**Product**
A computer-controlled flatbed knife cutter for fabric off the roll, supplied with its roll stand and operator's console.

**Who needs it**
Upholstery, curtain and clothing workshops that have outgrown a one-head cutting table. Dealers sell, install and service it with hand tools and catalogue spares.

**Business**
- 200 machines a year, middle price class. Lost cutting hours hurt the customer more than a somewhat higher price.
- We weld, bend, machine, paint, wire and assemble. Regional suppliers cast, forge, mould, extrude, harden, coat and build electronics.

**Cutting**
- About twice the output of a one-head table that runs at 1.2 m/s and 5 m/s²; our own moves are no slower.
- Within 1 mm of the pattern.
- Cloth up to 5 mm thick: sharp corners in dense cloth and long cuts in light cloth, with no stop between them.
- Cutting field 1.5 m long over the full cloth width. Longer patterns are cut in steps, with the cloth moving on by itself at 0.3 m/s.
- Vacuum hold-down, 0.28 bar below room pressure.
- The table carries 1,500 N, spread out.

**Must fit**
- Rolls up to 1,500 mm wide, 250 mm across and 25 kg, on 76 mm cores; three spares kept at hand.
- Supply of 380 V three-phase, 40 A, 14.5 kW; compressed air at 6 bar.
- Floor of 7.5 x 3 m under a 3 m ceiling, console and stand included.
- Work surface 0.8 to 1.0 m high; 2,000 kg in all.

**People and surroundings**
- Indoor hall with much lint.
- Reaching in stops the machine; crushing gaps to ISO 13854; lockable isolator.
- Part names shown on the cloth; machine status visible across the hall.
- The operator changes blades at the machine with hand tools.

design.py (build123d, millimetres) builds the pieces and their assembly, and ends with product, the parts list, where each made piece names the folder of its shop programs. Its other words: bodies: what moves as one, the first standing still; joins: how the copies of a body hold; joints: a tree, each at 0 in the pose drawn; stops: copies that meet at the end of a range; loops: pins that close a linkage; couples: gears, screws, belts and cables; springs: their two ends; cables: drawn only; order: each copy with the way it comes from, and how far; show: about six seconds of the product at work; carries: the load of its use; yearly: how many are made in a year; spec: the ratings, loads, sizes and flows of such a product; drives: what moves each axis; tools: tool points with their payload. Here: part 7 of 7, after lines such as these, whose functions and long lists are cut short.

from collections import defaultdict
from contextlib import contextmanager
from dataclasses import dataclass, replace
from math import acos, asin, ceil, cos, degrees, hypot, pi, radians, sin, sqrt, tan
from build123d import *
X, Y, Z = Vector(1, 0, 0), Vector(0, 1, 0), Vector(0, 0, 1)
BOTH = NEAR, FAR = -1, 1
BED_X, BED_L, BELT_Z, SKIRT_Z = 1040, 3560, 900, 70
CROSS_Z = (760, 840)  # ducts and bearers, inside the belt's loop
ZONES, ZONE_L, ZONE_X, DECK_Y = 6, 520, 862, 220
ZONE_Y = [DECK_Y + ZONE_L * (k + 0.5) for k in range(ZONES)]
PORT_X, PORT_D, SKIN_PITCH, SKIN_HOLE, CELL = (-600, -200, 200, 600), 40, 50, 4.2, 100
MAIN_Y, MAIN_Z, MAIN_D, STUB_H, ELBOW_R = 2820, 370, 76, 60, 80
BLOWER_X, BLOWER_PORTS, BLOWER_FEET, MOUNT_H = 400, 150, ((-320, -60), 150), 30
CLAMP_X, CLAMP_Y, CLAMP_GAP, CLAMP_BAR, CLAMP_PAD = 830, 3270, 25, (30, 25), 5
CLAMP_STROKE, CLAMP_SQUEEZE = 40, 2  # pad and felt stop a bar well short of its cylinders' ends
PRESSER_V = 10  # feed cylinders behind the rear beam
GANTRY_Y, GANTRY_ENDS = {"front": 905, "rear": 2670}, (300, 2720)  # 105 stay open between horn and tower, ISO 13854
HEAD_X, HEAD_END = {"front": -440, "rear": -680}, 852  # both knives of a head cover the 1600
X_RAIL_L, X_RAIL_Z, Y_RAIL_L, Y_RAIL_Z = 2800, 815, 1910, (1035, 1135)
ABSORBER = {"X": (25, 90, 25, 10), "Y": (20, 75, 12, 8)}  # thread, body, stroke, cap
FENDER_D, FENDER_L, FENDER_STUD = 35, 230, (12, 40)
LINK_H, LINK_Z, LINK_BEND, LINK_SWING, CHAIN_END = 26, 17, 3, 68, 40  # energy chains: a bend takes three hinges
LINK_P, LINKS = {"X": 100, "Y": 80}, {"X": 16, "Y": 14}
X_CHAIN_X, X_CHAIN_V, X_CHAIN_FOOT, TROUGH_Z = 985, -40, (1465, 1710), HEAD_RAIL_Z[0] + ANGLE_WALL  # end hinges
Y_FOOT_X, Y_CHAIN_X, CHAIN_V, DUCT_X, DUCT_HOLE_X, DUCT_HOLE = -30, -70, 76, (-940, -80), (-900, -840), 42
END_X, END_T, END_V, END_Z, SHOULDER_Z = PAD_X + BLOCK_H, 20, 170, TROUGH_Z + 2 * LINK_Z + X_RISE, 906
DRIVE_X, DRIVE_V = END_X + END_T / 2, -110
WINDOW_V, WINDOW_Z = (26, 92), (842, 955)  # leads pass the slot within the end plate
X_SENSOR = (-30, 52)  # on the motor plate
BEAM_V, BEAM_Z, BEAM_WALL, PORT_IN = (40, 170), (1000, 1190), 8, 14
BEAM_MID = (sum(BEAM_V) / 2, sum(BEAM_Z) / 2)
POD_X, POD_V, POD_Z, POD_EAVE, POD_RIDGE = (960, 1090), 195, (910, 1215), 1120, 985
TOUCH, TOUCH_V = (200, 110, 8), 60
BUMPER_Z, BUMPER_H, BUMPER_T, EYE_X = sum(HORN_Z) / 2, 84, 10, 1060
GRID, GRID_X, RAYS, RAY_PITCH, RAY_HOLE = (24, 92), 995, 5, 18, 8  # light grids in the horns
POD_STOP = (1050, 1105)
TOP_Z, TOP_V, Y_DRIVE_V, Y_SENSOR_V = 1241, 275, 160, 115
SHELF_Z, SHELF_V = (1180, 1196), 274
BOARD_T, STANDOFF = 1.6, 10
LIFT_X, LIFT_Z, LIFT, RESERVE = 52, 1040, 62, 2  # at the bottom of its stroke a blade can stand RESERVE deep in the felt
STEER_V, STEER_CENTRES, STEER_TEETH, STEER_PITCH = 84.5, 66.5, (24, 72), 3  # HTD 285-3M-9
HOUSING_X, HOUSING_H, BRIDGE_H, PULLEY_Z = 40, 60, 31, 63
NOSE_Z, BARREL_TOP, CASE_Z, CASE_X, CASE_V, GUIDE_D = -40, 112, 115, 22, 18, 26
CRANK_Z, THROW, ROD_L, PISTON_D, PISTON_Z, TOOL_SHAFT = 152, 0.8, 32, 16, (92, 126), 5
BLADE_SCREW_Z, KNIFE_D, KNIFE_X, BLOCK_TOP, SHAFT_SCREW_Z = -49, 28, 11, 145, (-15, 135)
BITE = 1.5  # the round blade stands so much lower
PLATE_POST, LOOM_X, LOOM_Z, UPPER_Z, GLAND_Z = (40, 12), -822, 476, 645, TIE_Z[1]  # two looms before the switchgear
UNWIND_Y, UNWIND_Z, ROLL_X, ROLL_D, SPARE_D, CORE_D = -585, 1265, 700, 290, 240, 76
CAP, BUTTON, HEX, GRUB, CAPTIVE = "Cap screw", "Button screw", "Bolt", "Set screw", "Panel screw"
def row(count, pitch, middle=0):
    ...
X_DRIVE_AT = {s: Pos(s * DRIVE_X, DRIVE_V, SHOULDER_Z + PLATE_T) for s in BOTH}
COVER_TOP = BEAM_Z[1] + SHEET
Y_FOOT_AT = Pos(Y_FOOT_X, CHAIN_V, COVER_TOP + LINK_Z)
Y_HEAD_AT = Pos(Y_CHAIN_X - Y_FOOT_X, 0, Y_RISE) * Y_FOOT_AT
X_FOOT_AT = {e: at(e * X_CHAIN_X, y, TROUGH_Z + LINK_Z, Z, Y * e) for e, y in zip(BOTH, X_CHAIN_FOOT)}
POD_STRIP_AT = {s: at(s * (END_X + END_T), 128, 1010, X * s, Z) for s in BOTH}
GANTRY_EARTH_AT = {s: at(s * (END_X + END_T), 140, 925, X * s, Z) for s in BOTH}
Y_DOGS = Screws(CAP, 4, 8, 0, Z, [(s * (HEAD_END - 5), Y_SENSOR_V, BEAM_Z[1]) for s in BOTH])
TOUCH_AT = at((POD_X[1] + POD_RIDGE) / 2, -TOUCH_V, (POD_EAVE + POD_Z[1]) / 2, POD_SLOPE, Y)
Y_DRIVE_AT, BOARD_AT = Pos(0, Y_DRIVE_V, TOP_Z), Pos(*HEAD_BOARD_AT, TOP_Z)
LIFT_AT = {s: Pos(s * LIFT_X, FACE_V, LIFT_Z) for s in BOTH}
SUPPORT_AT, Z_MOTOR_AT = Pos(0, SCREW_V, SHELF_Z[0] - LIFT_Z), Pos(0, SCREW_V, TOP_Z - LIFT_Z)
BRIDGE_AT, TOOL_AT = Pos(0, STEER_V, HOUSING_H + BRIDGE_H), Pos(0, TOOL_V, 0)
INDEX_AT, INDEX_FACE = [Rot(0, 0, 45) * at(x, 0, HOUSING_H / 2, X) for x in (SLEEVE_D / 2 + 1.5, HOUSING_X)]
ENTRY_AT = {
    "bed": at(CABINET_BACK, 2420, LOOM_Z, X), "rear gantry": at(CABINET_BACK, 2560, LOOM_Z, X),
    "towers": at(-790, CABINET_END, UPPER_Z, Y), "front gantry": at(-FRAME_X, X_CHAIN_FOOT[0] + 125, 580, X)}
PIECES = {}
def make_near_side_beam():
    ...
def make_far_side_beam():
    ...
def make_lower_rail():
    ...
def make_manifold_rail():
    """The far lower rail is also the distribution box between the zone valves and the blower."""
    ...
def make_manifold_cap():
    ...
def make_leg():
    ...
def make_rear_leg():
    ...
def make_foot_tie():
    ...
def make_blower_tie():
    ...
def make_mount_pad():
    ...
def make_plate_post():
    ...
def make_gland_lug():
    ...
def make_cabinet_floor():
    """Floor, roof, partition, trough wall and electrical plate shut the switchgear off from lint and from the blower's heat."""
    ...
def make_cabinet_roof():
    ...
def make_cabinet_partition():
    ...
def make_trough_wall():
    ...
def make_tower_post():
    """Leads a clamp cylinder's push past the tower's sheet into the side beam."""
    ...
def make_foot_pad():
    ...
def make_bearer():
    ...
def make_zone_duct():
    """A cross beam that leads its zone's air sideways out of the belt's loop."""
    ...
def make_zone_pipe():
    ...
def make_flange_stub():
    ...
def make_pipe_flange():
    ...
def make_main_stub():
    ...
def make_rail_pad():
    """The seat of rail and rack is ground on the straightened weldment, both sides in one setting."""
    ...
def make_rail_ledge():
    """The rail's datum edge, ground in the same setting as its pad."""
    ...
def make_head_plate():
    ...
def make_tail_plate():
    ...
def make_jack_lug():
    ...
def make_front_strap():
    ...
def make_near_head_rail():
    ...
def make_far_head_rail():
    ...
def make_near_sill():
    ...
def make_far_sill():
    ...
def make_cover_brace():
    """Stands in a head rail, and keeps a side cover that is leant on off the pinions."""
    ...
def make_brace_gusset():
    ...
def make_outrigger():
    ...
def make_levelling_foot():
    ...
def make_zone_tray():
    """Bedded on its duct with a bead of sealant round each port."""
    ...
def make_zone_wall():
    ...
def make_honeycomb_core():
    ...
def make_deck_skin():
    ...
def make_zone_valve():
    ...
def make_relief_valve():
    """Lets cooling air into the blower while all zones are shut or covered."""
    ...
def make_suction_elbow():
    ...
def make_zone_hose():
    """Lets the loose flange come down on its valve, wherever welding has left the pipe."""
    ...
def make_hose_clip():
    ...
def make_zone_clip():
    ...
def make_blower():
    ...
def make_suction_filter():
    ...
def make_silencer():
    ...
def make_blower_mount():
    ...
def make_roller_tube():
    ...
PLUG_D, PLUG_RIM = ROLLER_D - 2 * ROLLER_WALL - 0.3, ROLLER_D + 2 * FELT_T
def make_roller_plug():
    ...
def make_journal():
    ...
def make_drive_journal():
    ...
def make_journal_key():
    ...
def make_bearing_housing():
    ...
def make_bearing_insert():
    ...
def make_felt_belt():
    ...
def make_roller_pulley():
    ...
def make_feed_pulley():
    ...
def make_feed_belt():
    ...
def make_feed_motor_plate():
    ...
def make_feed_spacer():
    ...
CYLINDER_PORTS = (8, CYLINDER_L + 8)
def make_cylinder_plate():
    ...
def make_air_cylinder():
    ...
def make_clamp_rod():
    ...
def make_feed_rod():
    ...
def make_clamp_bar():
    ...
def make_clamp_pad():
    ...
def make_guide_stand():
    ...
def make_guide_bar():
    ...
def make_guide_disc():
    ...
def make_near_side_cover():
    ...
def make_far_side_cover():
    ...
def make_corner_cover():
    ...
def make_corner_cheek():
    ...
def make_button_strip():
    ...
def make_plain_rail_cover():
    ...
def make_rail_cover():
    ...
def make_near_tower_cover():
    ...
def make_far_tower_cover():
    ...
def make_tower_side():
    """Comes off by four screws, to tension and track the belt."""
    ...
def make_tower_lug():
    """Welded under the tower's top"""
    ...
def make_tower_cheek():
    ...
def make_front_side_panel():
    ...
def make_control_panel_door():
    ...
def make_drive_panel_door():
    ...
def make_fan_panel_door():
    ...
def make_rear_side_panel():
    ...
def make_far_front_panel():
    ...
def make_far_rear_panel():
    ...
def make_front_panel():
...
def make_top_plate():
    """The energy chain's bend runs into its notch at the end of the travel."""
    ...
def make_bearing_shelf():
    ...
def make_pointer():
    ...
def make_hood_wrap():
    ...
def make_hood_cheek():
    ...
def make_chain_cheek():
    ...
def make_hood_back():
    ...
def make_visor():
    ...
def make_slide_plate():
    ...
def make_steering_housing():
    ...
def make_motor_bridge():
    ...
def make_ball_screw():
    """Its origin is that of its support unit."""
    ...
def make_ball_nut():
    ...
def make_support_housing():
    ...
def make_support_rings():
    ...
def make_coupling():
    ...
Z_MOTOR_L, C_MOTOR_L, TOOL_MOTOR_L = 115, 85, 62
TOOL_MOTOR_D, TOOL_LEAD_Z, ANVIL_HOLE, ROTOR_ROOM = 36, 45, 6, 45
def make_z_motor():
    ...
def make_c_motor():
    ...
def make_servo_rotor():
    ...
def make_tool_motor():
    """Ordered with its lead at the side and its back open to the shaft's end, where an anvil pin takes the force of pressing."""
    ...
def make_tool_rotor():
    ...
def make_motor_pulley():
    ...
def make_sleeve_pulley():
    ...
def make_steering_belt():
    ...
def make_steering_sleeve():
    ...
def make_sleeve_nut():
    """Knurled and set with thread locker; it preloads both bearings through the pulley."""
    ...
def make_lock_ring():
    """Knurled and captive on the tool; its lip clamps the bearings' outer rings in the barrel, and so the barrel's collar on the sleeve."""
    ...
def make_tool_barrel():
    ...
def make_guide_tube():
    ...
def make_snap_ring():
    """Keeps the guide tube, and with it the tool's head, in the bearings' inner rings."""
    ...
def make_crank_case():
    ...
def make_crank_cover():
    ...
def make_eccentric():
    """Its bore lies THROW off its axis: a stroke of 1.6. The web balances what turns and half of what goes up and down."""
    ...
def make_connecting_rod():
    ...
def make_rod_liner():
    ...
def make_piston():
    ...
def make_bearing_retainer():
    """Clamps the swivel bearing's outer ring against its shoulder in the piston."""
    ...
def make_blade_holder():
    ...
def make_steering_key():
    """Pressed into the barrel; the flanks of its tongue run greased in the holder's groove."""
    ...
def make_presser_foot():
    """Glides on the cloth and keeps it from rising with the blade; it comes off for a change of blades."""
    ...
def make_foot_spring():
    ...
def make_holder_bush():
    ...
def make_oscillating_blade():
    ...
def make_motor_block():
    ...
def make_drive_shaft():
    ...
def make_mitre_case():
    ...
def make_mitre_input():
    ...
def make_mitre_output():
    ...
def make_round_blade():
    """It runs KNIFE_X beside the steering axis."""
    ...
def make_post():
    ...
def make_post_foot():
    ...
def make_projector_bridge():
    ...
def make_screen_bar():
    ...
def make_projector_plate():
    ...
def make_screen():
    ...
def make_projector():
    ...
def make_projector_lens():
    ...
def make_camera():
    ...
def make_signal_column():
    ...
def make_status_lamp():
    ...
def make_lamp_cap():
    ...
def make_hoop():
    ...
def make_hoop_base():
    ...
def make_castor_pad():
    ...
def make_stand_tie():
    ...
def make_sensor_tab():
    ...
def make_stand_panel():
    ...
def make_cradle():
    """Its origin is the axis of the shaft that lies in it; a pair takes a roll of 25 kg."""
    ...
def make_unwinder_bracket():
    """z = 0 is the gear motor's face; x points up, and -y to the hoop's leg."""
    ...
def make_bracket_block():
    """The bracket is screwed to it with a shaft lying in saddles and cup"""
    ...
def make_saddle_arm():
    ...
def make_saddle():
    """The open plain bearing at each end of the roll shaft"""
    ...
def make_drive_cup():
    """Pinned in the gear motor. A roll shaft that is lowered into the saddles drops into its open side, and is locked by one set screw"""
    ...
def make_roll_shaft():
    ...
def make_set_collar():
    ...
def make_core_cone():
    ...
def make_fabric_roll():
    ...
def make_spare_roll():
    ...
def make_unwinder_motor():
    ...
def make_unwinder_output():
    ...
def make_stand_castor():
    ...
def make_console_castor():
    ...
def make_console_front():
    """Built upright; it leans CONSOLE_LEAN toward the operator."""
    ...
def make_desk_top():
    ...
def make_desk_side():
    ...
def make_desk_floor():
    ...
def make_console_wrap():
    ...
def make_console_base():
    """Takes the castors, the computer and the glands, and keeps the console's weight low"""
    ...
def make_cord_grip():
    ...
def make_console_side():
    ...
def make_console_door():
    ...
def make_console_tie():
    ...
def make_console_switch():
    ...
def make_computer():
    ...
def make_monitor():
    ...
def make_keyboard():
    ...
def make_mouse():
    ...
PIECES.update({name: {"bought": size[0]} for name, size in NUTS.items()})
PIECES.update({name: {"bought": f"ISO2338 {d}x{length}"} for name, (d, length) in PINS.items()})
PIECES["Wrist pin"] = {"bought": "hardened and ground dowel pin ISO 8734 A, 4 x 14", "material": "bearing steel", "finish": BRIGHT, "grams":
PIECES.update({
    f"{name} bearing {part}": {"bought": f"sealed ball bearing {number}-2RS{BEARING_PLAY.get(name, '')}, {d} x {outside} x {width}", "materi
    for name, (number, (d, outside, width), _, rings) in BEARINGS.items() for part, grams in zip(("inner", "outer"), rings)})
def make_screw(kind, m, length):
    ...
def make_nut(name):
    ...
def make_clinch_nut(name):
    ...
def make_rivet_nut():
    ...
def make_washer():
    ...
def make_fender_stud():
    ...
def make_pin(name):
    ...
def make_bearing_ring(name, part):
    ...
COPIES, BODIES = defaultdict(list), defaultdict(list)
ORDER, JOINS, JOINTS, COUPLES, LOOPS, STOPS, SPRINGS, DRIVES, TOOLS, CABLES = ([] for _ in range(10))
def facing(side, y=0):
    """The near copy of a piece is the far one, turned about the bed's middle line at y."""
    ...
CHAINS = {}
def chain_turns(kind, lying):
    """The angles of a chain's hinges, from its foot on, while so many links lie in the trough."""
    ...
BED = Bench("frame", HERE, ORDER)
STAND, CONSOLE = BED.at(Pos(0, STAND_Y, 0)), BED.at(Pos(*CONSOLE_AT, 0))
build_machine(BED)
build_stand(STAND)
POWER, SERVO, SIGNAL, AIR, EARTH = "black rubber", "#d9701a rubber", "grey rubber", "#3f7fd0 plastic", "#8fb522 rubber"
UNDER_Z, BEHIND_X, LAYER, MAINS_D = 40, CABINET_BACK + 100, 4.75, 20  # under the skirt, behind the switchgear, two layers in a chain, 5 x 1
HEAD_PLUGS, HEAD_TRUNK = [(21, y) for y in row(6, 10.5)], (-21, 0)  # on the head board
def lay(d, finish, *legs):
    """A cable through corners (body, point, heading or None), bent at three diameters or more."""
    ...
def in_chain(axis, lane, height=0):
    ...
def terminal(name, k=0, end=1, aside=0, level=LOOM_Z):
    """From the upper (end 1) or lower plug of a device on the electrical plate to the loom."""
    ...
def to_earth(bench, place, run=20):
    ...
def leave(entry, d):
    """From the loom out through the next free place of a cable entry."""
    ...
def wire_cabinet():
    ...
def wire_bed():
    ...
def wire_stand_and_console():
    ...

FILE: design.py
def wire_gantry(name, e):
    """Each motor has a lead of its own from its drive to its plug. The leads lie in two layers in the chains, and are tied flat to the end plate."""
    gantry, foot = BED.on(f"{name} X").at(Pos(0, GANTRY_Y[name], 0) * facing(-e)), BED.at(X_FOOT_AT[e])
    head = gantry.on(f"{name} Y").at(Pos(-e * HEAD_X[name], 0, 0))
    knife, wheel = [head.on(f"{name} {kind} Z").at(LIFT_AT[s]) for s, kind in zip(BOTH, ("oscillating", "round"))]
    first, (strip_x, strip_v, strip_z), (mid_v, mid_z) = (e + 1) // 2, POD_STRIP_AT[FAR].position, BEAM_MID
    inside, outside = 4.5 - END_X, -strip_x - 5

    def to_plate(d, home, lane, layer, x, v):
        """From a device through the X chain, and up one face of the end plate."""
        height = layer * LAYER
        turn, under, z = Vector(foot.point(1.2 * lane - 125, lane, height)), END_Z - LINK_Z - height, ENTRY_AT["front gantry"].position.Z + height
        out = BED.via((LOOM_X, turn.Y, LOOM_Z), (LOOM_X, turn.Y, z)) if e == NEAR else leave("rear gantry", d) + BED.via((BEHIND_X, turn.Y, z))
        way = terminal(*home) + out + BED.via((turn.X, turn.Y, z)) + foot.via((-CHAIN_END - 12, lane, height)) + in_chain(gantry.body, lane, height)
        return way + gantry.via((lane - X_CHAIN_X, X_CHAIN_V + CHAIN_END + 4, under), (x, v, under + 8), (x, v, WINDOW_Z[0] + 12))

    def inner(home, k):
        v = WINDOW_V[0] + 10 + 9 * k
        return to_plate(7, home, 7 + 7.5 * (k // 2), BOTH[k % 2], inside, v) + gantry.via((outside - 9, v, WINDOW_Z[1]))

    def outer(d, home, k):
        return to_plate(d, home, 9.5 * (k // 2) - 21, BOTH[k % 2], outside, 42 + 10 * k)

    def over_lip(k):
        return gantry.via((outside, 42 + 10 * k, BELT_Z + 15), (outside - 21, 42 + 10 * k, WINDOW_Z[1] + 10))

    def to_head(k):
        """Through the hollow beam, the duct and the Y chain, and up under the hood."""
        lane, layer, hole = row(4, 8.5)[k // 2], BOTH[k % 2], DUCT_HOLE_X[1 - k % 2]
        v, z, low, x = CHAIN_V + lane, Y_FOOT_AT.position.Z + layer * LAYER, mid_z + 8 + layer * LAYER, Y_CHAIN_X - 30 + layer * LAYER
        way = gantry.via((outside - 15, mid_v + lane, low), (-END_X, mid_v - 8 + lane, low), (hole - 45, v, low), (hole + (z - COVER_TOP) / 2, v, z), (DUCT_X[1], v, z))
        return way + in_chain(head.body, lane, layer * LAYER) + head.via((x, v, Y_HEAD_AT.position.Z - layer * LAYER), (x, v, 1420 - lane))

    def pole(s, k, out, side=-7):
        return [(s * (strip_x + STRIP_H + reach), strip_v + side, strip_z - 26 + 7.5 * k) for reach in (0, out)]

    def to_x_motor(s):
        return gantry.via((s * EYE_X, 42, 1055), (s * EYE_X, DRIVE_V + 46, 1081), (s * (DRIVE_X + 14), DRIVE_V + 46, 1081))

    servo = [("Servo drive", 3 * first + k, -1) for k in (1, 2, 3)]
    lay(9, SERVO, outer(9, servo[1], 0), over_lip(0), to_x_motor(NEAR))
    lay(9, SERVO, outer(9, servo[2], 1), over_lip(1), gantry.via((outside - 30, mid_v - 8, mid_z - 14), (EYE_X, mid_v - 8, mid_z - 14)), to_x_motor(FAR))
    socket = Vector(-14, Y_DRIVE_V + 36, TOP_Z + 144)
    lay(9, SERVO, outer(9, servo[0], 2), over_lip(2), to_head(5), head.via((Y_CHAIN_X - 25, socket.Y, 1410), socket))
    for k, d, home in ((3, 9, ("Motion controller", 0, -1, 20 * e)), (4, 7, ("Safety relay", 0, -1, 3 * e - 8))):
        z = strip_z + 50 - 14 * k
        lay(d, SIGNAL, outer(d, home, k), gantry.via((outside, 42 + 10 * k, z), (outside, strip_v - 15, z)))
    board = BOARD_AT.position + Z * (STANDOFF + BOARD_T)
    socket = board + Vector(HEAD_TRUNK)
    lay(8, SIGNAL, gantry.via(*pole(NEAR, 5, 34)), to_head(4), head.via((socket.X, socket.Y, 1410), socket))
    motors = [(head.at(LIFT_AT[s] * Z_MOTOR_AT), [(0, 0, Z_MOTOR_L)], ("Twin servo drive", 2 * first + k, -1, -18)) for k, s in enumerate(BOTH)]
    motors += [(lift.at(BRIDGE_AT), [(0, 0, C_MOTOR_L)], ("Twin servo drive", 2 * first + k, -1, 18)) for k, lift in enumerate((knife, wheel))]
    motors += [(wheel.at(TOOL_AT), [(0, TOOL_MOTOR_D / 2 + out, BLOCK_TOP + TOOL_LEAD_Z) for out in (25, 0)], ("Tool driver", first, 1, -14))]
    motors += [(knife.at(TOOL_AT), [(0, CASE_V + TOOL_LEAD_Z, CRANK_Z + TOOL_MOTOR_D / 2)], ("Tool driver", first, 1, 14))]
    for k, (place, (bench, end, home)) in enumerate(zip((0, 1, 2, 3, 7, 6), motors)):  # the arch over the Z motors gives the lifts their slack
        rise, over = to_head(place), (head.place.inverse() * bench.place * Pos(*end[0])).position
        x, _, z = (head.place.inverse() * Pos(rise[-1][1])).position
        lay(7, SERVO, inner(home, k), rise, head.via((x, 222, z), (over.X, over.Y, z)), bench.via(*end))
    for k, d in ((7, 7), (3, 6)):  # signals and light grids, through the hollow beam to the other pod
        ways = [[*pole(s, k, 30, 7), (s * (strip_x + STRIP_H + 30), mid_v + 2 * k, mid_z - 14)] for s in BOTH]
        lay(d, SIGNAL, gantry.via(*ways[0], *ways[1][::-1]))
    for s in BOTH:
        out, sensor = s * (strip_x + STRIP_H + 30), X_DRIVE_AT[s].position + Vector(s * X_SENSOR[0], X_SENSOR[1], X_SENSOR_Z + SENSOR_L)
        z = strip_z + 26.5
        lay(3, SIGNAL, gantry.via(*pole(s, 7, 30), (out, sensor.Y, z), (sensor.X, sensor.Y, z), sensor))
        lay(4, EARTH, to_earth(gantry, GANTRY_EARTH_AT[s], 30))
        plug, over, switch = pole(s, 0, 14, 7), X_RAIL_Z + FENDER_D / 2 + 7, END_V + FENDER_L + 40
        way = [(plug[1][0], END_V + 9, plug[1][2]), (s * DRIVE_X, END_V + 9, BELT_Z + 30), (s * DRIVE_X, END_V + 9, over), (s * DRIVE_X, switch, over)]
        lay(3, SIGNAL, gantry.via(*plug, *way, (s * DRIVE_X, switch, X_RAIL_Z + ABSORBER["X"][0] / 2)))
        for end, k in zip(BOTH, (6, 0)):
            plug, v = pole(s, k, 30), end * (POD_V + GRID[0] - 6)
            turn = [(out, -110, plug[1][2]), (out, -150, BUMPER_Z)] if end < 0 else [(out, plug[1][1] + 12, BUMPER_Z)]
            lay(4, SIGNAL, gantry.via(*plug, *turn, (s * EYE_X, v, BUMPER_Z), (s * (GRID_X + GRID[0] / 2), v, BUMPER_Z)))
        if name == "front":
            lay(4, SIGNAL, gantry.via(*pole(s, 4, 16), *[(s * POD_STOP[0], POD_V - 47 - back, POD_STOP[1]) for back in (25, 0)]))
    touch = [(facing(e) * TOUCH_AT * Pos(TOUCH_V, 0, z)).position for z in (-30, 0)]
    lay(5, SIGNAL, gantry.via(*pole(e, 2, 42), (e * (strip_x + STRIP_H + 42), 60, 1060), (e * EYE_X, 60, 1115), *touch))
    if name == "rear":
        for k, port in zip(BOTH, CYLINDER_PORTS):
            v, z, x, low, rise = -48 + 2.5 * k, BEAM_Z[0] + port, outside - 34 + 3 * k, BEAM_Z[0] - 15, 92 + 2.5 * k
            way = gantry.via((outside, rise, BELT_Z + 20), (x, rise, low), (x, v, low), (-END_X + 30, v, low), (-END_X + 100, v, z), (-CLAMP_X, v, z), (-CLAMP_X, PRESSER_V - 10, z))
            lay(4, AIR, to_plate(4, ("Air valve block", 0, -1, 6 * k - 20), 2.2 * k - 2, 1, outside, rise), way)
            lay(4, AIR, gantry.via((-CLAMP_X, PRESSER_V - 10, z), (-CLAMP_X, v, z), (CLAMP_X, v, z), (CLAMP_X, PRESSER_V - 10, z)))
    wire_head(head, board, knife, wheel)


def wire_head(head, board, *lifts):
    def arch(start, z, bench, *ends, past=()):
        over = (head.place.inverse() * bench.place * Pos(*ends[0])).position
        lay(3, SIGNAL, head.via(start, (start.X, start.Y, z), *[(*p, z) for p in past], (over.X, over.Y, z)), bench.via(*ends))

    sockets = [board + Vector(spot) for spot in HEAD_PLUGS]
    arch(sockets[0], 1280, head, (0, Y_SENSOR_V, BEAM_Z[1] + Y_DOGS.m + SENSOR_GAP + SENSOR_L))
    arch(sockets[3], 1288, head, (0, POINTER_V, SHELF_Z[0] + 30), past=[(sockets[0].X, 205)])
    tail = (Z_SENSOR_AT * Pos(0, 0, SENSOR_L)).position
    for k, lift in enumerate(lifts):
        arch(sockets[5 - k], 1374 + 4 * k, lift, (HOUSING_X, STEER_V - 10, tail.Z), tail + Y * 7, tail, past=[(sockets[0].X, 205)])
        ends = [(TOOL_AT * INDEX_AT * Pos(0, 0, SENSOR_L + out)).position for out in (10, 0)]
        arch(sockets[2 - k], 1366 + 4 * k, lift, *ends, past=[(sockets[0].X, 205)])


wire_cabinet()
wire_bed()
wire_stand_and_console()
wire_gantry("front", NEAR)
wire_gantry("rear", FAR)

# ---------------------------------------------------------------- show

SHOW, STRIDES, SPUN = [], defaultdict(int), defaultdict(float)
STRIDE = {kind: 2 * pitch for kind, pitch in LINK_P.items()}


def pose(seconds, move, steps=(0, 0, 0, 0)):
    """A stride lays down or lifts one link of an energy chain."""
    for axis, step in zip(("front Y", "front X", "rear Y", "rear X"), steps):
        links, kind, lying, sign = CHAINS[axis]
        STRIDES[axis] += step
        now = lying + sign * STRIDES[axis]
        free = max(now, now - sign * step)
        turns = zip(links, chain_turns(kind, now), chain_turns(kind, lying))
        move[axis] = STRIDES[axis] * STRIDE[kind]
        move.update({link.body: turn - drawn for k, (link, turn, drawn) in enumerate(turns) if k not in (free, free + 2)})
    SHOW.append({"move": move, "seconds": seconds, "steady": any(steps)})


def glide(count, front, rear, spin):
    """Strides of the gantries along (Y, X), while other joints turn on."""
    for _ in range(count):
        SPUN.update({joint: SPUN[joint] + turn for joint, turn in spin.items()})
        pose(0.3, {joint: SPUN[joint] for joint in spin}, front + rear)


def cut(count, front, rear, heading, tools):
    """The knives turn into the cut, then both gantries run it."""
    pose(0.2, {f"{name} {kind} C": heading for name, kind in tools.items()})
    glide(count, front, rear, {f"{name} {'round knife' if kind == 'round' else 'oscillation'}": 150 for name, kind in tools.items()})


DEPTH = 0.3  # of a blade in the felt
PRESS, PLUNGE = -CLAMP_GAP - CLAMP_SQUEEZE / 2, RESERVE - LIFT - DEPTH
FIRST, SECOND = {"front": "oscillating", "rear": "round"}, {"front": "round", "rear": "round"}
pose(0.3, {"feed bar": PRESS})
glide(2, (0, 0), (1, -1), {"belt feed": round(degrees(2 * STRIDE["X"] / PLUG_RIM)), "unwinder": round(degrees(2 * STRIDE["X"] / ROLL_D))})
pose(0.4, {"feed bar": 0, "clamp bar": PRESS, "front oscillating Z": PLUNGE, "front presser foot": DEPTH, "rear round Z": PLUNGE + BITE})
cut(2, (0, 1), (0, 1), 0, FIRST)
cut(5, (1, 0), (1, 0), -90, FIRST)
cut(2, (0, -1), (0, -1), -180, FIRST)
pose(0.4, {"front oscillating Z": 0, "front presser foot": 0, "front round Z": PLUNGE + BITE})
cut(3, (-1, 0), (-1, 0), -90, SECOND)
pose(0.4, {"front round Z": 0, "rear round Z": 0, "clamp bar": 0})


def copies(name, piece):
    return [place * piece for place in COPIES[name]]

if __name__ == "__main__":
    assembly = Compound(children=[
        *copies("Near side beam", make_near_side_beam()),  # Near side beam
        *copies("Far side beam", make_far_side_beam()),  # Far side beam
        *copies("Lower rail", make_lower_rail()),  # Lower rail
        *copies("Manifold rail", make_manifold_rail()),  # Manifold rail
        *copies("Manifold cap", make_manifold_cap()),  # Manifold cap
        *copies("Leg", make_leg()),  # Leg
        *copies("Rear leg", make_rear_leg()),  # Rear leg
        *copies("Foot tie", make_foot_tie()),  # Foot tie
        *copies("Blower tie", make_blower_tie()),  # Blower tie
        *copies("Mount pad", make_mount_pad()),  # Mount pad
        *copies("Plate post", make_plate_post()),  # Plate post
        *copies("Gland lug", make_gland_lug()),  # Gland lug
        *copies("Cabinet floor", make_cabinet_floor()),  # Cabinet floor
        *copies("Cabinet roof", make_cabinet_roof()),  # Cabinet roof
        *copies("Cabinet partition", make_cabinet_partition()),  # Cabinet partition
        *copies("Trough wall", make_trough_wall()),  # Trough wall
        *copies("Tower post", make_tower_post()),  # Tower post
        *copies("Foot pad", make_foot_pad()),  # Foot pad
        *copies("Bearer", make_bearer()),  # Bearer
        *copies("Zone duct", make_zone_duct()),  # Zone duct
        *copies("Zone pipe", make_zone_pipe()),  # Zone pipe
        *copies("Flange stub", make_flange_stub()),  # Flange stub
        *copies("Pipe flange", make_pipe_flange()),  # Pipe flange
        *copies("Main stub", make_main_stub()),  # Main stub
        *copies("Rail pad", make_rail_pad()),  # Rail pad
        *copies("Rail ledge", make_rail_ledge()),  # Rail ledge
        *copies("Head plate", make_head_plate()),  # Head plate
        *copies("Tail plate", make_tail_plate()),  # Tail plate
        *copies("Jack lug", make_jack_lug()),  # Jack lug
        *copies("Front strap", make_front_strap()),  # Front strap
        *copies("Near head rail", make_near_head_rail()),  # Near head rail
        *copies("Far head rail", make_far_head_rail()),  # Far head rail
        *copies("Near sill", make_near_sill()),  # Near sill
        *copies("Far sill", make_far_sill()),  # Far sill
        *copies("Cover brace", make_cover_brace()),  # Cover brace
        *copies("Brace gusset", make_brace_gusset()),  # Brace gusset
        *copies("Outrigger", make_outrigger()),  # Outrigger
        *copies("Levelling foot", make_levelling_foot()),  # Levelling foot
        *copies("Zone tray", make_zone_tray()),  # Zone tray
        *copies("Zone wall", make_zone_wall()),  # Zone wall
        *copies("Honeycomb core", make_honeycomb_core()),  # Honeycomb core
        *copies("Deck skin", make_deck_skin()),  # Deck skin
        *copies("Zone valve", make_zone_valve()),  # Zone valve
        *copies("Relief valve", make_relief_valve()),  # Relief valve
        *copies("Suction elbow", make_suction_elbow()),  # Suction elbow
        *copies("Zone hose", make_zone_hose()),  # Zone hose
        *copies("Hose clip", make_hose_clip()),  # Hose clip
        *copies("Zone clip", make_zone_clip()),  # Zone clip
        *copies("Blower", make_blower()),  # Blower
        *copies("Suction filter", make_suction_filter()),  # Suction filter
        *copies("Silencer", make_silencer()),  # Silencer
        *copies("Blower mount", make_blower_mount()),  # Blower mount
        *copies("Roller tube", make_roller_tube()),  # Roller tube
        *copies("Roller plug", make_roller_plug()),  # Roller plug
        *copies("Journal", make_journal()),  # Journal
        *copies("Drive journal", make_drive_journal()),  # Drive journal
        *copies("Journal key", make_journal_key()),  # Journal key
        *copies("Bearing housing", make_bearing_housing()),  # Bearing housing
        *copies("Bearing insert", make_bearing_insert()),  # Bearing insert
        *copies("Felt belt", make_felt_belt()),  # Felt belt
        *copies("Roller pulley", make_roller_pulley()),  # Roller pulley
        *copies("Feed pulley", make_feed_pulley()),  # Feed pulley
        *copies("Feed belt", make_feed_belt()),  # Feed belt
        *copies("Feed motor plate", make_feed_motor_plate()),  # Feed motor plate
        *copies("Feed spacer", make_feed_spacer()),  # Feed spacer
        *copies("Cylinder plate", make_cylinder_plate()),  # Cylinder plate
        *copies("Feed cylinder", make_air_cylinder()),  # Feed cylinder
        *copies("Clamp cylinder", make_air_cylinder()),  # Clamp cylinder
        *copies("Clamp rod", make_clamp_rod()),  # Clamp rod
        *copies("Feed rod", make_feed_rod()),  # Feed rod
        *copies("Clamp bar", make_clamp_bar()),  # Clamp bar
        *copies("Clamp pad", make_clamp_pad()),  # Clamp pad
        *copies("Guide stand", make_guide_stand()),  # Guide stand
        *copies("Guide bar", make_guide_bar()),  # Guide bar
        *copies("Guide disc", make_guide_disc()),  # Guide disc
        *copies("Near side cover", make_near_side_cover()),  # Near side cover
        *copies("Far side cover", make_far_side_cover()),  # Far side cover
        *copies("Corner cover", make_corner_cover()),  # Corner cover
        *copies("Corner cheek", make_corner_cheek()),  # Corner cheek
        *copies("Button strip", make_button_strip()),  # Button strip
        *copies("Plain rail cover", make_plain_rail_cover()),  # Plain rail cover
        *copies("Rail cover", make_rail_cover()),  # Rail cover
        *copies("Near tower cover", make_near_tower_cover()),  # Near tower cover
        *copies("Far tower cover", make_far_tower_cover()),  # Far tower cover
        *copies("Tower side", make_tower_side()),  # Tower side
        *copies("Tower lug", make_tower_lug()),  # Tower lug
        *copies("Tower cheek", make_tower_cheek()),  # Tower cheek
        *copies("Front side panel", make_front_side_panel()),  # Front side panel
        *copies("Control panel door", make_control_panel_door()),  # Control panel door
        *copies("Drive panel door", make_drive_panel_door()),  # Drive panel door
        *copies("Fan panel door", make_fan_panel_door()),  # Fan panel door
        *copies("Rear side panel", make_rear_side_panel()),  # Rear side panel
        *copies("Far front panel", make_far_front_panel()),  # Far front panel
        *copies("Far rear panel", make_far_rear_panel()),  # Far rear panel
        *copies("Front panel", make_front_panel()),  # Front panel
        *copies("Rear panel", make_rear_panel()),  # Rear panel
        *copies("Door handle", make_door_handle()),  # Door handle
        *copies("Front bar", make_front_bar()),  # Front bar
        *copies("Filter fan", make_filter_fan()),  # Filter fan
        *copies("Mains gland", make_mains_gland()),  # Mains gland
        *copies("Isolator", make_isolator()),  # Isolator
        *copies("Isolator handle", make_isolator_handle()),  # Isolator handle
        *copies("Lead gland", make_lead_gland()),  # Lead gland
        *copies("Sheet grommet", make_grommet("Sheet grommet")),  # Sheet grommet
        *copies("Tube grommet", make_grommet("Tube grommet")),  # Tube grommet
        *copies("Desk grommet", make_grommet("Desk grommet")),  # Desk grommet
        *copies("Drop grommet", make_grommet("Drop grommet")),  # Drop grommet
        *copies("Beam grommet", make_grommet("Beam grommet")),  # Beam grommet
        *copies("Cable entry", make_cable_entry()),  # Cable entry
        *copies("Earth lug", make_earth_lug()),  # Earth lug
        *copies("Bar plug", make_bar_plug()),  # Bar plug
        *copies("Gland nut", make_gland_nut()),  # Gland nut
        *copies("Stop button", make_stop_button()),  # Stop button
        *copies("Push button", make_push_button()),  # Push button
        *copies("Button nut", make_button_nut()),  # Button nut
        *copies("Electrical plate", make_electrical_plate()),  # Electrical plate
        *copies("Air valve block", make_device("Air valve block")),  # Air valve block
        *copies("Motion controller", make_device("Motion controller")),  # Motion controller
        *copies("Power supply", make_device("Power supply")),  # Power supply
        *copies("Dump valve", make_device("Dump valve")),  # Dump valve
        *copies("Distribution block", make_device("Distribution block")),  # Distribution block
        *copies("Safety relay", make_device("Safety relay")),  # Safety relay
        *copies("Contactor", make_device("Contactor")),  # Contactor
        *copies("Breaker bank", make_device("Breaker bank")),  # Breaker bank
        *copies("Mains filter", make_device("Mains filter")),  # Mains filter
        *copies("Blower inverter", make_device("Blower inverter")),  # Blower inverter
        *copies("Unwinder inverter", make_device("Unwinder inverter")),  # Unwinder inverter
        *copies("Tool driver", make_device("Tool driver")),  # Tool driver
        *copies("Twin servo drive", make_device("Twin servo drive")),  # Twin servo drive
        *copies("Servo drive", make_device("Servo drive")),  # Servo drive
        *copies("Valve board", make_valve_board()),  # Valve board
        *copies("Head board", make_head_board()),  # Head board
        *copies("Board standoff", make_board_standoff()),  # Board standoff
        *copies("X rail", make_x_rail()),  # X rail
        *copies("Y rail", make_y_rail()),  # Y rail
        *copies("Y block", make_rail_block()),  # Y block
        *copies("X block", make_rail_block()),  # X block
        *copies("Z rail", make_z_rail()),  # Z rail
        *copies("Z block", make_z_block()),  # Z block
        *copies("X rack", make_x_rack()),  # X rack
        *copies("Y rack", make_y_rack()),  # Y rack
        *copies("Pinion", make_pinion()),  # Pinion
        *copies("Feed gearhead", make_gearhead()),  # Feed gearhead
        *copies("Y gearhead", make_gearhead()),  # Y gearhead
        *copies("X gearhead", make_gearhead()),  # X gearhead
        *copies("Feed output", make_gearhead_output()),  # Feed output
        *copies("Y output", make_gearhead_output()),  # Y output
        *copies("X output", make_gearhead_output()),  # X output
        *copies("X motor", make_x_motor()),  # X motor
        *copies("Feed motor", make_y_motor()),  # Feed motor
        *copies("Y motor", make_y_motor()),  # Y motor
        *copies("Stop lug", make_stop_lug()),  # Stop lug
        *copies("Head stop lug", make_head_stop_lug()),  # Head stop lug
        *copies("Striker", make_striker()),  # Striker
        *copies("Y absorber", make_absorber("Y")),  # Y absorber
        *copies("Gantry absorber", make_absorber("X")),  # Gantry absorber
        *copies("X absorber", make_absorber("X")),  # X absorber
        *copies("Y absorber nut", make_absorber_nut("Y")),  # Y absorber nut
        *copies("X absorber nut", make_absorber_nut("X")),  # X absorber nut
        *copies("Fender", make_fender()),  # Fender
        *copies("Buffer", make_buffer()),  # Buffer
        *copies("Proximity sensor", make_proximity_sensor()),  # Proximity sensor
        *copies("End plate", make_end_plate()),  # End plate
        *copies("Motor plate", make_motor_plate()),  # Motor plate
        *copies("Beam", make_beam()),  # Beam
        *copies("Beam shim", make_beam_shim()),  # Beam shim
        *copies("Cover rib", make_cover_rib()),  # Cover rib
        *copies("Beam cover", make_beam_cover()),  # Beam cover
        *copies("Y chain link", make_chain_link("Y")),  # Y chain link
        *copies("X chain link", make_chain_link("X")),  # X chain link
        *copies("Wide chain foot", make_chain_foot("X")),  # Wide chain foot
        *copies("Chain foot", make_chain_foot("Y")),  # Chain foot
        *copies("Wide chain head", make_chain_head("X")),  # Wide chain head
        *copies("Chain head", make_chain_head("Y")),  # Chain head
        *copies("Chain post", make_chain_post()),  # Chain post
        *copies("Cable duct", make_cable_duct()),  # Cable duct
        *copies("Terminal strip", make_terminal_strip()),  # Terminal strip
        *copies("Pod standoff", make_pod_standoff()),  # Pod standoff
        *copies("Pod shell", make_pod_shell()),  # Pod shell
        *copies("Pod spine", make_pod_spine()),  # Pod spine
        *copies("Control pod shell", make_control_pod_shell()),  # Control pod shell
        *copies("Pod cheek", make_pod_cheek()),  # Pod cheek
        *copies("Button cheek", make_button_cheek()),  # Button cheek
        *copies("Sensor horn", make_sensor_horn()),  # Sensor horn
        *copies("Cross horn", make_cross_horn()),  # Cross horn
        *copies("Grid receiver", make_light_grid()),  # Grid receiver
        *copies("Grid sender", make_light_grid()),  # Grid sender
        *copies("Light barrier", make_light_barrier()),  # Light barrier
        *copies("Barrier nut", make_barrier_nut()),  # Barrier nut
        *copies("Bumper strip", make_bumper_strip()),  # Bumper strip
        *copies("Touch panel", make_touch_panel()),  # Touch panel
        *copies("Carriage plate", make_carriage_plate()),  # Carriage plate
        *copies("Top plate", make_top_plate()),  # Top plate
        *copies("Bearing shelf", make_bearing_shelf()),  # Bearing shelf
        *copies("Pointer", make_pointer()),  # Pointer
        *copies("Hood wrap", make_hood_wrap()),  # Hood wrap
        *copies("Hood cheek", make_hood_cheek()),  # Hood cheek
        *copies("Chain cheek", make_chain_cheek()),  # Chain cheek
        *copies("Hood back", make_hood_back()),  # Hood back
        *copies("Visor", make_visor()),  # Visor
        *copies("Slide plate", make_slide_plate()),  # Slide plate
        *copies("Steering housing", make_steering_housing()),  # Steering housing
        *copies("Motor bridge", make_motor_bridge()),  # Motor bridge
        *copies("Ball screw", make_ball_screw()),  # Ball screw
        *copies("Ball nut", make_ball_nut()),  # Ball nut
        *copies("Support housing", make_support_housing()),  # Support housing
        *copies("Support rings", make_support_rings()),  # Support rings
        *copies("Coupling", make_coupling()),  # Coupling
        *copies("Z motor", make_z_motor()),  # Z motor
        *copies("C motor", make_c_motor()),  # C motor
        *copies("C rotor", make_servo_rotor()),  # C rotor
        *copies("Z rotor", make_servo_rotor()),  # Z rotor
        *copies("Tool motor", make_tool_motor()),  # Tool motor
        *copies("Tool rotor", make_tool_rotor()),  # Tool rotor
        *copies("Motor pulley", make_motor_pulley()),  # Motor pulley
        *copies("Sleeve pulley", make_sleeve_pulley()),  # Sleeve pulley
        *copies("Steering belt", make_steering_belt()),  # Steering belt
        *copies("Steering sleeve", make_steering_sleeve()),  # Steering sleeve
        *copies("Sleeve nut", make_sleeve_nut()),  # Sleeve nut
        *copies("Lock ring", make_lock_ring()),  # Lock ring
        *copies("Tool barrel", make_tool_barrel()),  # Tool barrel
        *copies("Guide tube", make_guide_tube()),  # Guide tube
        *copies("Snap ring", make_snap_ring()),  # Snap ring
        *copies("Crank case", make_crank_case()),  # Crank case
        *copies("Crank cover", make_crank_cover()),  # Crank cover
        *copies("Eccentric", make_eccentric()),  # Eccentric
        *copies("Connecting rod", make_connecting_rod()),  # Connecting rod
        *copies("Rod liner", make_rod_liner()),  # Rod liner
        *copies("Piston", make_piston()),  # Piston
        *copies("Bearing retainer", make_bearing_retainer()),  # Bearing retainer
        *copies("Blade holder", make_blade_holder()),  # Blade holder
        *copies("Steering key", make_steering_key()),  # Steering key
        *copies("Presser foot", make_presser_foot()),  # Presser foot
        *copies("Foot spring", make_foot_spring()),  # Foot spring
        *copies("Holder bush", make_holder_bush()),  # Holder bush
        *copies("Oscillating blade", make_oscillating_blade()),  # Oscillating blade
        *copies("Motor block", make_motor_block()),  # Motor block
        *copies("Drive shaft", make_drive_shaft()),  # Drive shaft
        *copies("Mitre case", make_mitre_case()),  # Mitre case
        *copies("Mitre input", make_mitre_input()),  # Mitre input
        *copies("Mitre output", make_mitre_output()),  # Mitre output
        *copies("Round blade", make_round_blade()),  # Round blade
        *copies("Post", make_post()),  # Post
        *copies("Post foot", make_post_foot()),  # Post foot
        *copies("Projector bridge", make_projector_bridge()),  # Projector bridge
        *copies("Screen bar", make_screen_bar()),  # Screen bar
        *copies("Projector plate", make_projector_plate()),  # Projector plate
        *copies("Screen", make_screen()),  # Screen
        *copies("Projector", make_projector()),  # Projector
        *copies("Projector lens", make_projector_lens()),  # Projector lens
        *copies("Camera", make_camera()),  # Camera
        *copies("Signal column", make_signal_column()),  # Signal column
        *copies("Status lamp", make_status_lamp()),  # Status lamp
        *copies("Lamp cap", make_lamp_cap()),  # Lamp cap
        *copies("Hoop", make_hoop()),  # Hoop
        *copies("Hoop base", make_hoop_base()),  # Hoop base
        *copies("Castor pad", make_castor_pad()),  # Castor pad
        *copies("Stand tie", make_stand_tie()),  # Stand tie
        *copies("Sensor tab", make_sensor_tab()),  # Sensor tab
        *copies("Stand panel", make_stand_panel()),  # Stand panel
        *copies("Cradle", make_cradle()),  # Cradle
        *copies("Unwinder bracket", make_unwinder_bracket()),  # Unwinder bracket
        *copies("Bracket block", make_bracket_block()),  # Bracket block
        *copies("Saddle arm", make_saddle_arm()),  # Saddle arm
        *copies("Saddle", make_saddle()),  # Saddle
        *copies("Drive cup", make_drive_cup()),  # Drive cup
        *copies("Roll shaft", make_roll_shaft()),  # Roll shaft
        *copies("Set collar", make_set_collar()),  # Set collar
        *copies("Core cone", make_core_cone()),  # Core cone
        *copies("Fabric roll", make_fabric_roll()),  # Fabric roll
        *copies("Spare roll", make_spare_roll()),  # Spare roll
        *copies("Unwinder motor", make_unwinder_motor()),  # Unwinder motor
        *copies("Unwinder output", make_unwinder_output()),  # Unwinder output
        *copies("Stand castor", make_stand_castor()),  # Stand castor
        *copies("Console castor", make_console_castor()),  # Console castor
        *copies("Console front", make_console_front()),  # Console front
        *copies("Desk top", make_desk_top()),  # Desk top
        *copies("Desk side", make_desk_side()),  # Desk side
        *copies("Desk floor", make_desk_floor()),  # Desk floor
        *copies("Console wrap", make_console_wrap()),  # Console wrap
        *copies("Console base", make_console_base()),  # Console base
        *copies("Cord grip", make_cord_grip()),  # Cord grip
        *copies("Console side", make_console_side()),  # Console side
        *copies("Console door", make_console_door()),  # Console door
        *copies("Console tie", make_console_tie()),  # Console tie
        *copies("Console switch", make_console_switch()),  # Console switch
        *copies("Computer", make_computer()),  # Computer
        *copies("Monitor", make_monitor()),  # Monitor
        *copies("Keyboard", make_keyboard()),  # Keyboard
        *copies("Mouse", make_mouse()),  # Mouse
        *copies("Nut M10", make_nut("Nut M10")),  # Nut M10
        *copies("Nut M12", make_nut("Nut M12")),  # Nut M12
        *copies("Nut M16", make_nut("Nut M16")),  # Nut M16
        *copies("Fine nut M8", make_nut("Fine nut M8")),  # Fine nut M8
        *copies("Stop pin", make_pin("Stop pin")),  # Stop pin
        *copies("Stay pin", make_pin("Stay pin")),  # Stay pin
        *copies("Socket pin", make_pin("Socket pin")),  # Socket pin
        *copies("Wrist pin", make_pin("Wrist pin")),  # Wrist pin
        *copies("Drive pin", make_pin("Drive pin")),  # Drive pin
        *copies("Sleeve bearing inner", make_bearing_ring("Sleeve", "inner")),  # Sleeve bearing inner
        *copies("Sleeve bearing outer", make_bearing_ring("Sleeve", "outer")),  # Sleeve bearing outer
        *copies("Tool bearing inner", make_bearing_ring("Tool", "inner")),  # Tool bearing inner
        *copies("Tool bearing outer", make_bearing_ring("Tool", "outer")),  # Tool bearing outer
        *copies("Crank bearing inner", make_bearing_ring("Crank", "inner")),  # Crank bearing inner
        *copies("Crank bearing outer", make_bearing_ring("Crank", "outer")),  # Crank bearing outer
        *copies("Cover bearing inner", make_bearing_ring("Cover", "inner")),  # Cover bearing inner
        *copies("Cover bearing outer", make_bearing_ring("Cover", "outer")),  # Cover bearing outer
        *copies("Swivel bearing inner", make_bearing_ring("Swivel", "inner")),  # Swivel bearing inner
        *copies("Swivel bearing outer", make_bearing_ring("Swivel", "outer")),  # Swivel bearing outer
        *copies("Clinch nut M6", make_clinch_nut("Clinch nut M6")),  # Clinch nut M6
        *copies("Clinch nut M4", make_clinch_nut("Clinch nut M4")),  # Clinch nut M4
        *copies("Rivet nut", make_rivet_nut()),  # Rivet nut
        *copies("Washer M12", make_washer()),  # Washer M12
        *copies("Fender stud", make_fender_stud()),  # Fender stud
        *copies("Bolt M10x50", make_screw(HEX, 10, 50)),  # Bolt M10x50
        *copies("Bolt M12x45", make_screw(HEX, 12, 45)),  # Bolt M12x45
        *copies("Button screw M4x6", make_screw(BUTTON, 4, 6)),  # Button screw M4x6
        *copies("Button screw M4x8", make_screw(BUTTON, 4, 8)),  # Button screw M4x8
        *copies("Button screw M4x12", make_screw(BUTTON, 4, 12)),  # Button screw M4x12
        *copies("Button screw M4x16", make_screw(BUTTON, 4, 16)),  # Button screw M4x16
        *copies("Button screw M4x45", make_screw(BUTTON, 4, 45)),  # Button screw M4x45
        *copies("Button screw M5x10", make_screw(BUTTON, 5, 10)),  # Button screw M5x10
        *copies("Button screw M5x12", make_screw(BUTTON, 5, 12)),  # Button screw M5x12
        *copies("Button screw M5x16", make_screw(BUTTON, 5, 16)),  # Button screw M5x16
        *copies("Button screw M6x10", make_screw(BUTTON, 6, 10)),  # Button screw M6x10
        *copies("Button screw M6x16", make_screw(BUTTON, 6, 16)),  # Button screw M6x16
        *copies("Button screw M6x25", make_screw(BUTTON, 6, 25)),  # Button screw M6x25
        *copies("Cap screw M3x6", make_screw(CAP, 3, 6)),  # Cap screw M3x6
        *copies("Cap screw M3x10", make_screw(CAP, 3, 10)),  # Cap screw M3x10
        *copies("Cap screw M3x16", make_screw(CAP, 3, 16)),  # Cap screw M3x16
        *copies("Cap screw M4x8", make_screw(CAP, 4, 8)),  # Cap screw M4x8
        *copies("Cap screw M4x10", make_screw(CAP, 4, 10)),  # Cap screw M4x10
        *copies("Cap screw M4x12", make_screw(CAP, 4, 12)),  # Cap screw M4x12
        *copies("Cap screw M4x16", make_screw(CAP, 4, 16)),  # Cap screw M4x16
        *copies("Cap screw M4x20", make_screw(CAP, 4, 20)),  # Cap screw M4x20
        *copies("Cap screw M5x12", make_screw(CAP, 5, 12)),  # Cap screw M5x12
        *copies("Cap screw M5x16", make_screw(CAP, 5, 16)),  # Cap screw M5x16
        *copies("Cap screw M5x18", make_screw(CAP, 5, 18)),  # Cap screw M5x18
        *copies("Cap screw M5x20", make_screw(CAP, 5, 20)),  # Cap screw M5x20
        *copies("Cap screw M5x25", make_screw(CAP, 5, 25)),  # Cap screw M5x25
        *copies("Cap screw M5x30", make_screw(CAP, 5, 30)),  # Cap screw M5x30
        *copies("Cap screw M5x40", make_screw(CAP, 5, 40)),  # Cap screw M5x40
        *copies("Cap screw M5x60", make_screw(CAP, 5, 60)),  # Cap screw M5x60
        *copies("Cap screw M6x10", make_screw(CAP, 6, 10)),  # Cap screw M6x10
        *copies("Cap screw M6x12", make_screw(CAP, 6, 12)),  # Cap screw M6x12
        *copies("Cap screw M6x16", make_screw(CAP, 6, 16)),  # Cap screw M6x16
        *copies("Cap screw M6x25", make_screw(CAP, 6, 25)),  # Cap screw M6x25
        *copies("Cap screw M6x65", make_screw(CAP, 6, 65)),  # Cap screw M6x65
        *copies("Cap screw M6x70", make_screw(CAP, 6, 70)),  # Cap screw M6x70
        *copies("Cap screw M8x25", make_screw(CAP, 8, 25)),  # Cap screw M8x25
        *copies("Cap screw M8x30", make_screw(CAP, 8, 30)),  # Cap screw M8x30
        *copies("Cap screw M8x45", make_screw(CAP, 8, 45)),  # Cap screw M8x45
        *copies("Cap screw M10x16", make_screw(CAP, 10, 16)),  # Cap screw M10x16
        *copies("Cap screw M10x25", make_screw(CAP, 10, 25)),  # Cap screw M10x25
        *copies("Cap screw M12x30", make_screw(CAP, 12, 30)),  # Cap screw M12x30
        *copies("Panel screw M5x10", make_screw(CAPTIVE, 5, 10)),  # Panel screw M5x10
        *copies("Set screw M3x3", make_screw(GRUB, 3, 3)),  # Set screw M3x3
        *copies("Set screw M3x4", make_screw(GRUB, 3, 4)),  # Set screw M3x4
        *copies("Set screw M3x5", make_screw(GRUB, 3, 5)),  # Set screw M3x5
        *copies("Set screw M4x4", make_screw(GRUB, 4, 4)),  # Set screw M4x4
        *copies("Set screw M4x6", make_screw(GRUB, 4, 6)),  # Set screw M4x6
        *copies("Set screw M4x8", make_screw(GRUB, 4, 8)),  # Set screw M4x8
        *copies("Set screw M6x6", make_screw(GRUB, 6, 6)),  # Set screw M6x6
        *copies("Set screw M6x12", make_screw(GRUB, 6, 12)),  # Set screw M6x12
        *copies("Set screw M6x16", make_screw(GRUB, 6, 16)),  # Set screw M6x16
        *copies("Set screw M8x8", make_screw(GRUB, 8, 8)),  # Set screw M8x8
        *copies("Set screw M8x10", make_screw(GRUB, 8, 10)),  # Set screw M8x10
    ])

product = {
    "name": "Twin-gantry conveyor knife cutter",
    "yearly": 200,
    "pieces": PIECES,
    "bodies": dict(BODIES),
    "joins": JOINS,
    "joints": JOINTS,
    "stops": STOPS,
    "loops": LOOPS,
    "springs": SPRINGS,
    "couples": COUPLES,
    "drives": DRIVES,
    "tools": TOOLS,
    # 380 V, 3 x 40 A, 10 mm2: mains gland, lockable isolator on the near tower, filter, breaker bank; 30 A a phase at full load, with the blower held back.
    #   Earth has its own screw on the electrical plate, the frame, each gantry end, the stand and the console.
    #   C25, 4 mm2: blower inverter 17 A, blower 7.5 kW, held by the controller to what the other loads leave of the 14.5 kW.
    #   C20, 4 mm2, through both contactors to the distribution block: unwinder inverter 1.2 A, and at 230 V, 2.5 mm2, 14 A each:
    #     L1 tool drivers, twin drives and feed (1800 W); L2 front Y and X (1900 W); L3 rear Y and X (1900 W).
    #   C6: 24 V supply; screen and projector through a post; console switch, computer and monitor.
    # Servo drives (4 A, 12 A peak): 1 feed; 2 front Y; 3, 4 front X; 5 rear Y; 6, 7 rear X.
    # Twin drives (3.3 A peak, brake output): Z and C of one lift each. Tool drivers (48 V 5 A, 12 A peak): one head's two tools.
    #   Motor, encoder and brake share one hybrid lead, which runs unbroken through the chains to the motor's plug.
    # 24 V, 20 A: controller, safety relay, fan; through the safety relay the dump valve and the valve board, 4 A
    #   (six zone valves, two air valves); by the signal trunks and the pods' strips the X sensors, absorber switches,
    #   touch panels and head boards (Y, Z and index sensors, pointer); from the controller push buttons, status lamp and camera.
    # The seven stop buttons and the four light grids open the safety relay, those on a gantry by a lead of their own.
    #   At once it vents the air, drops the valves and has the drives brake into their resistors; 0.5 s later it takes
    #   the torque off drives and inverters and drops both contactors. The button next to a front stop button resets it.
    # The computer has a data lead to the controller, and a video lead each to projector and screen.
    # The slack loop sensor starts the unwinder's inverter. Air, 6 bar: dump valve, valve block, both bars' cylinders.
    "cables": CABLES,
    "order": ORDER,
    "show": SHOW,
    "carries": [{"on": [f"Deck skin-{k + 1}" for k in range(ZONES)], "newtons": 1500}],
    "spec": {
        "grams": 1900000, "volts": 380, "watts": 14500,
        # Suction, from a tray's port to the exhaust: the 0.28 bar lie below the room's pressure
        "flows": [{"of": "air", "bar": 0.28, "in": [PORT_X[-1], ZONE_Y[-1], CROSS_Z[1]], "out": [BED_X, MAIN_Y + BLOWER_PORTS, MAIN_Z], "bore": 20}],
    },
}
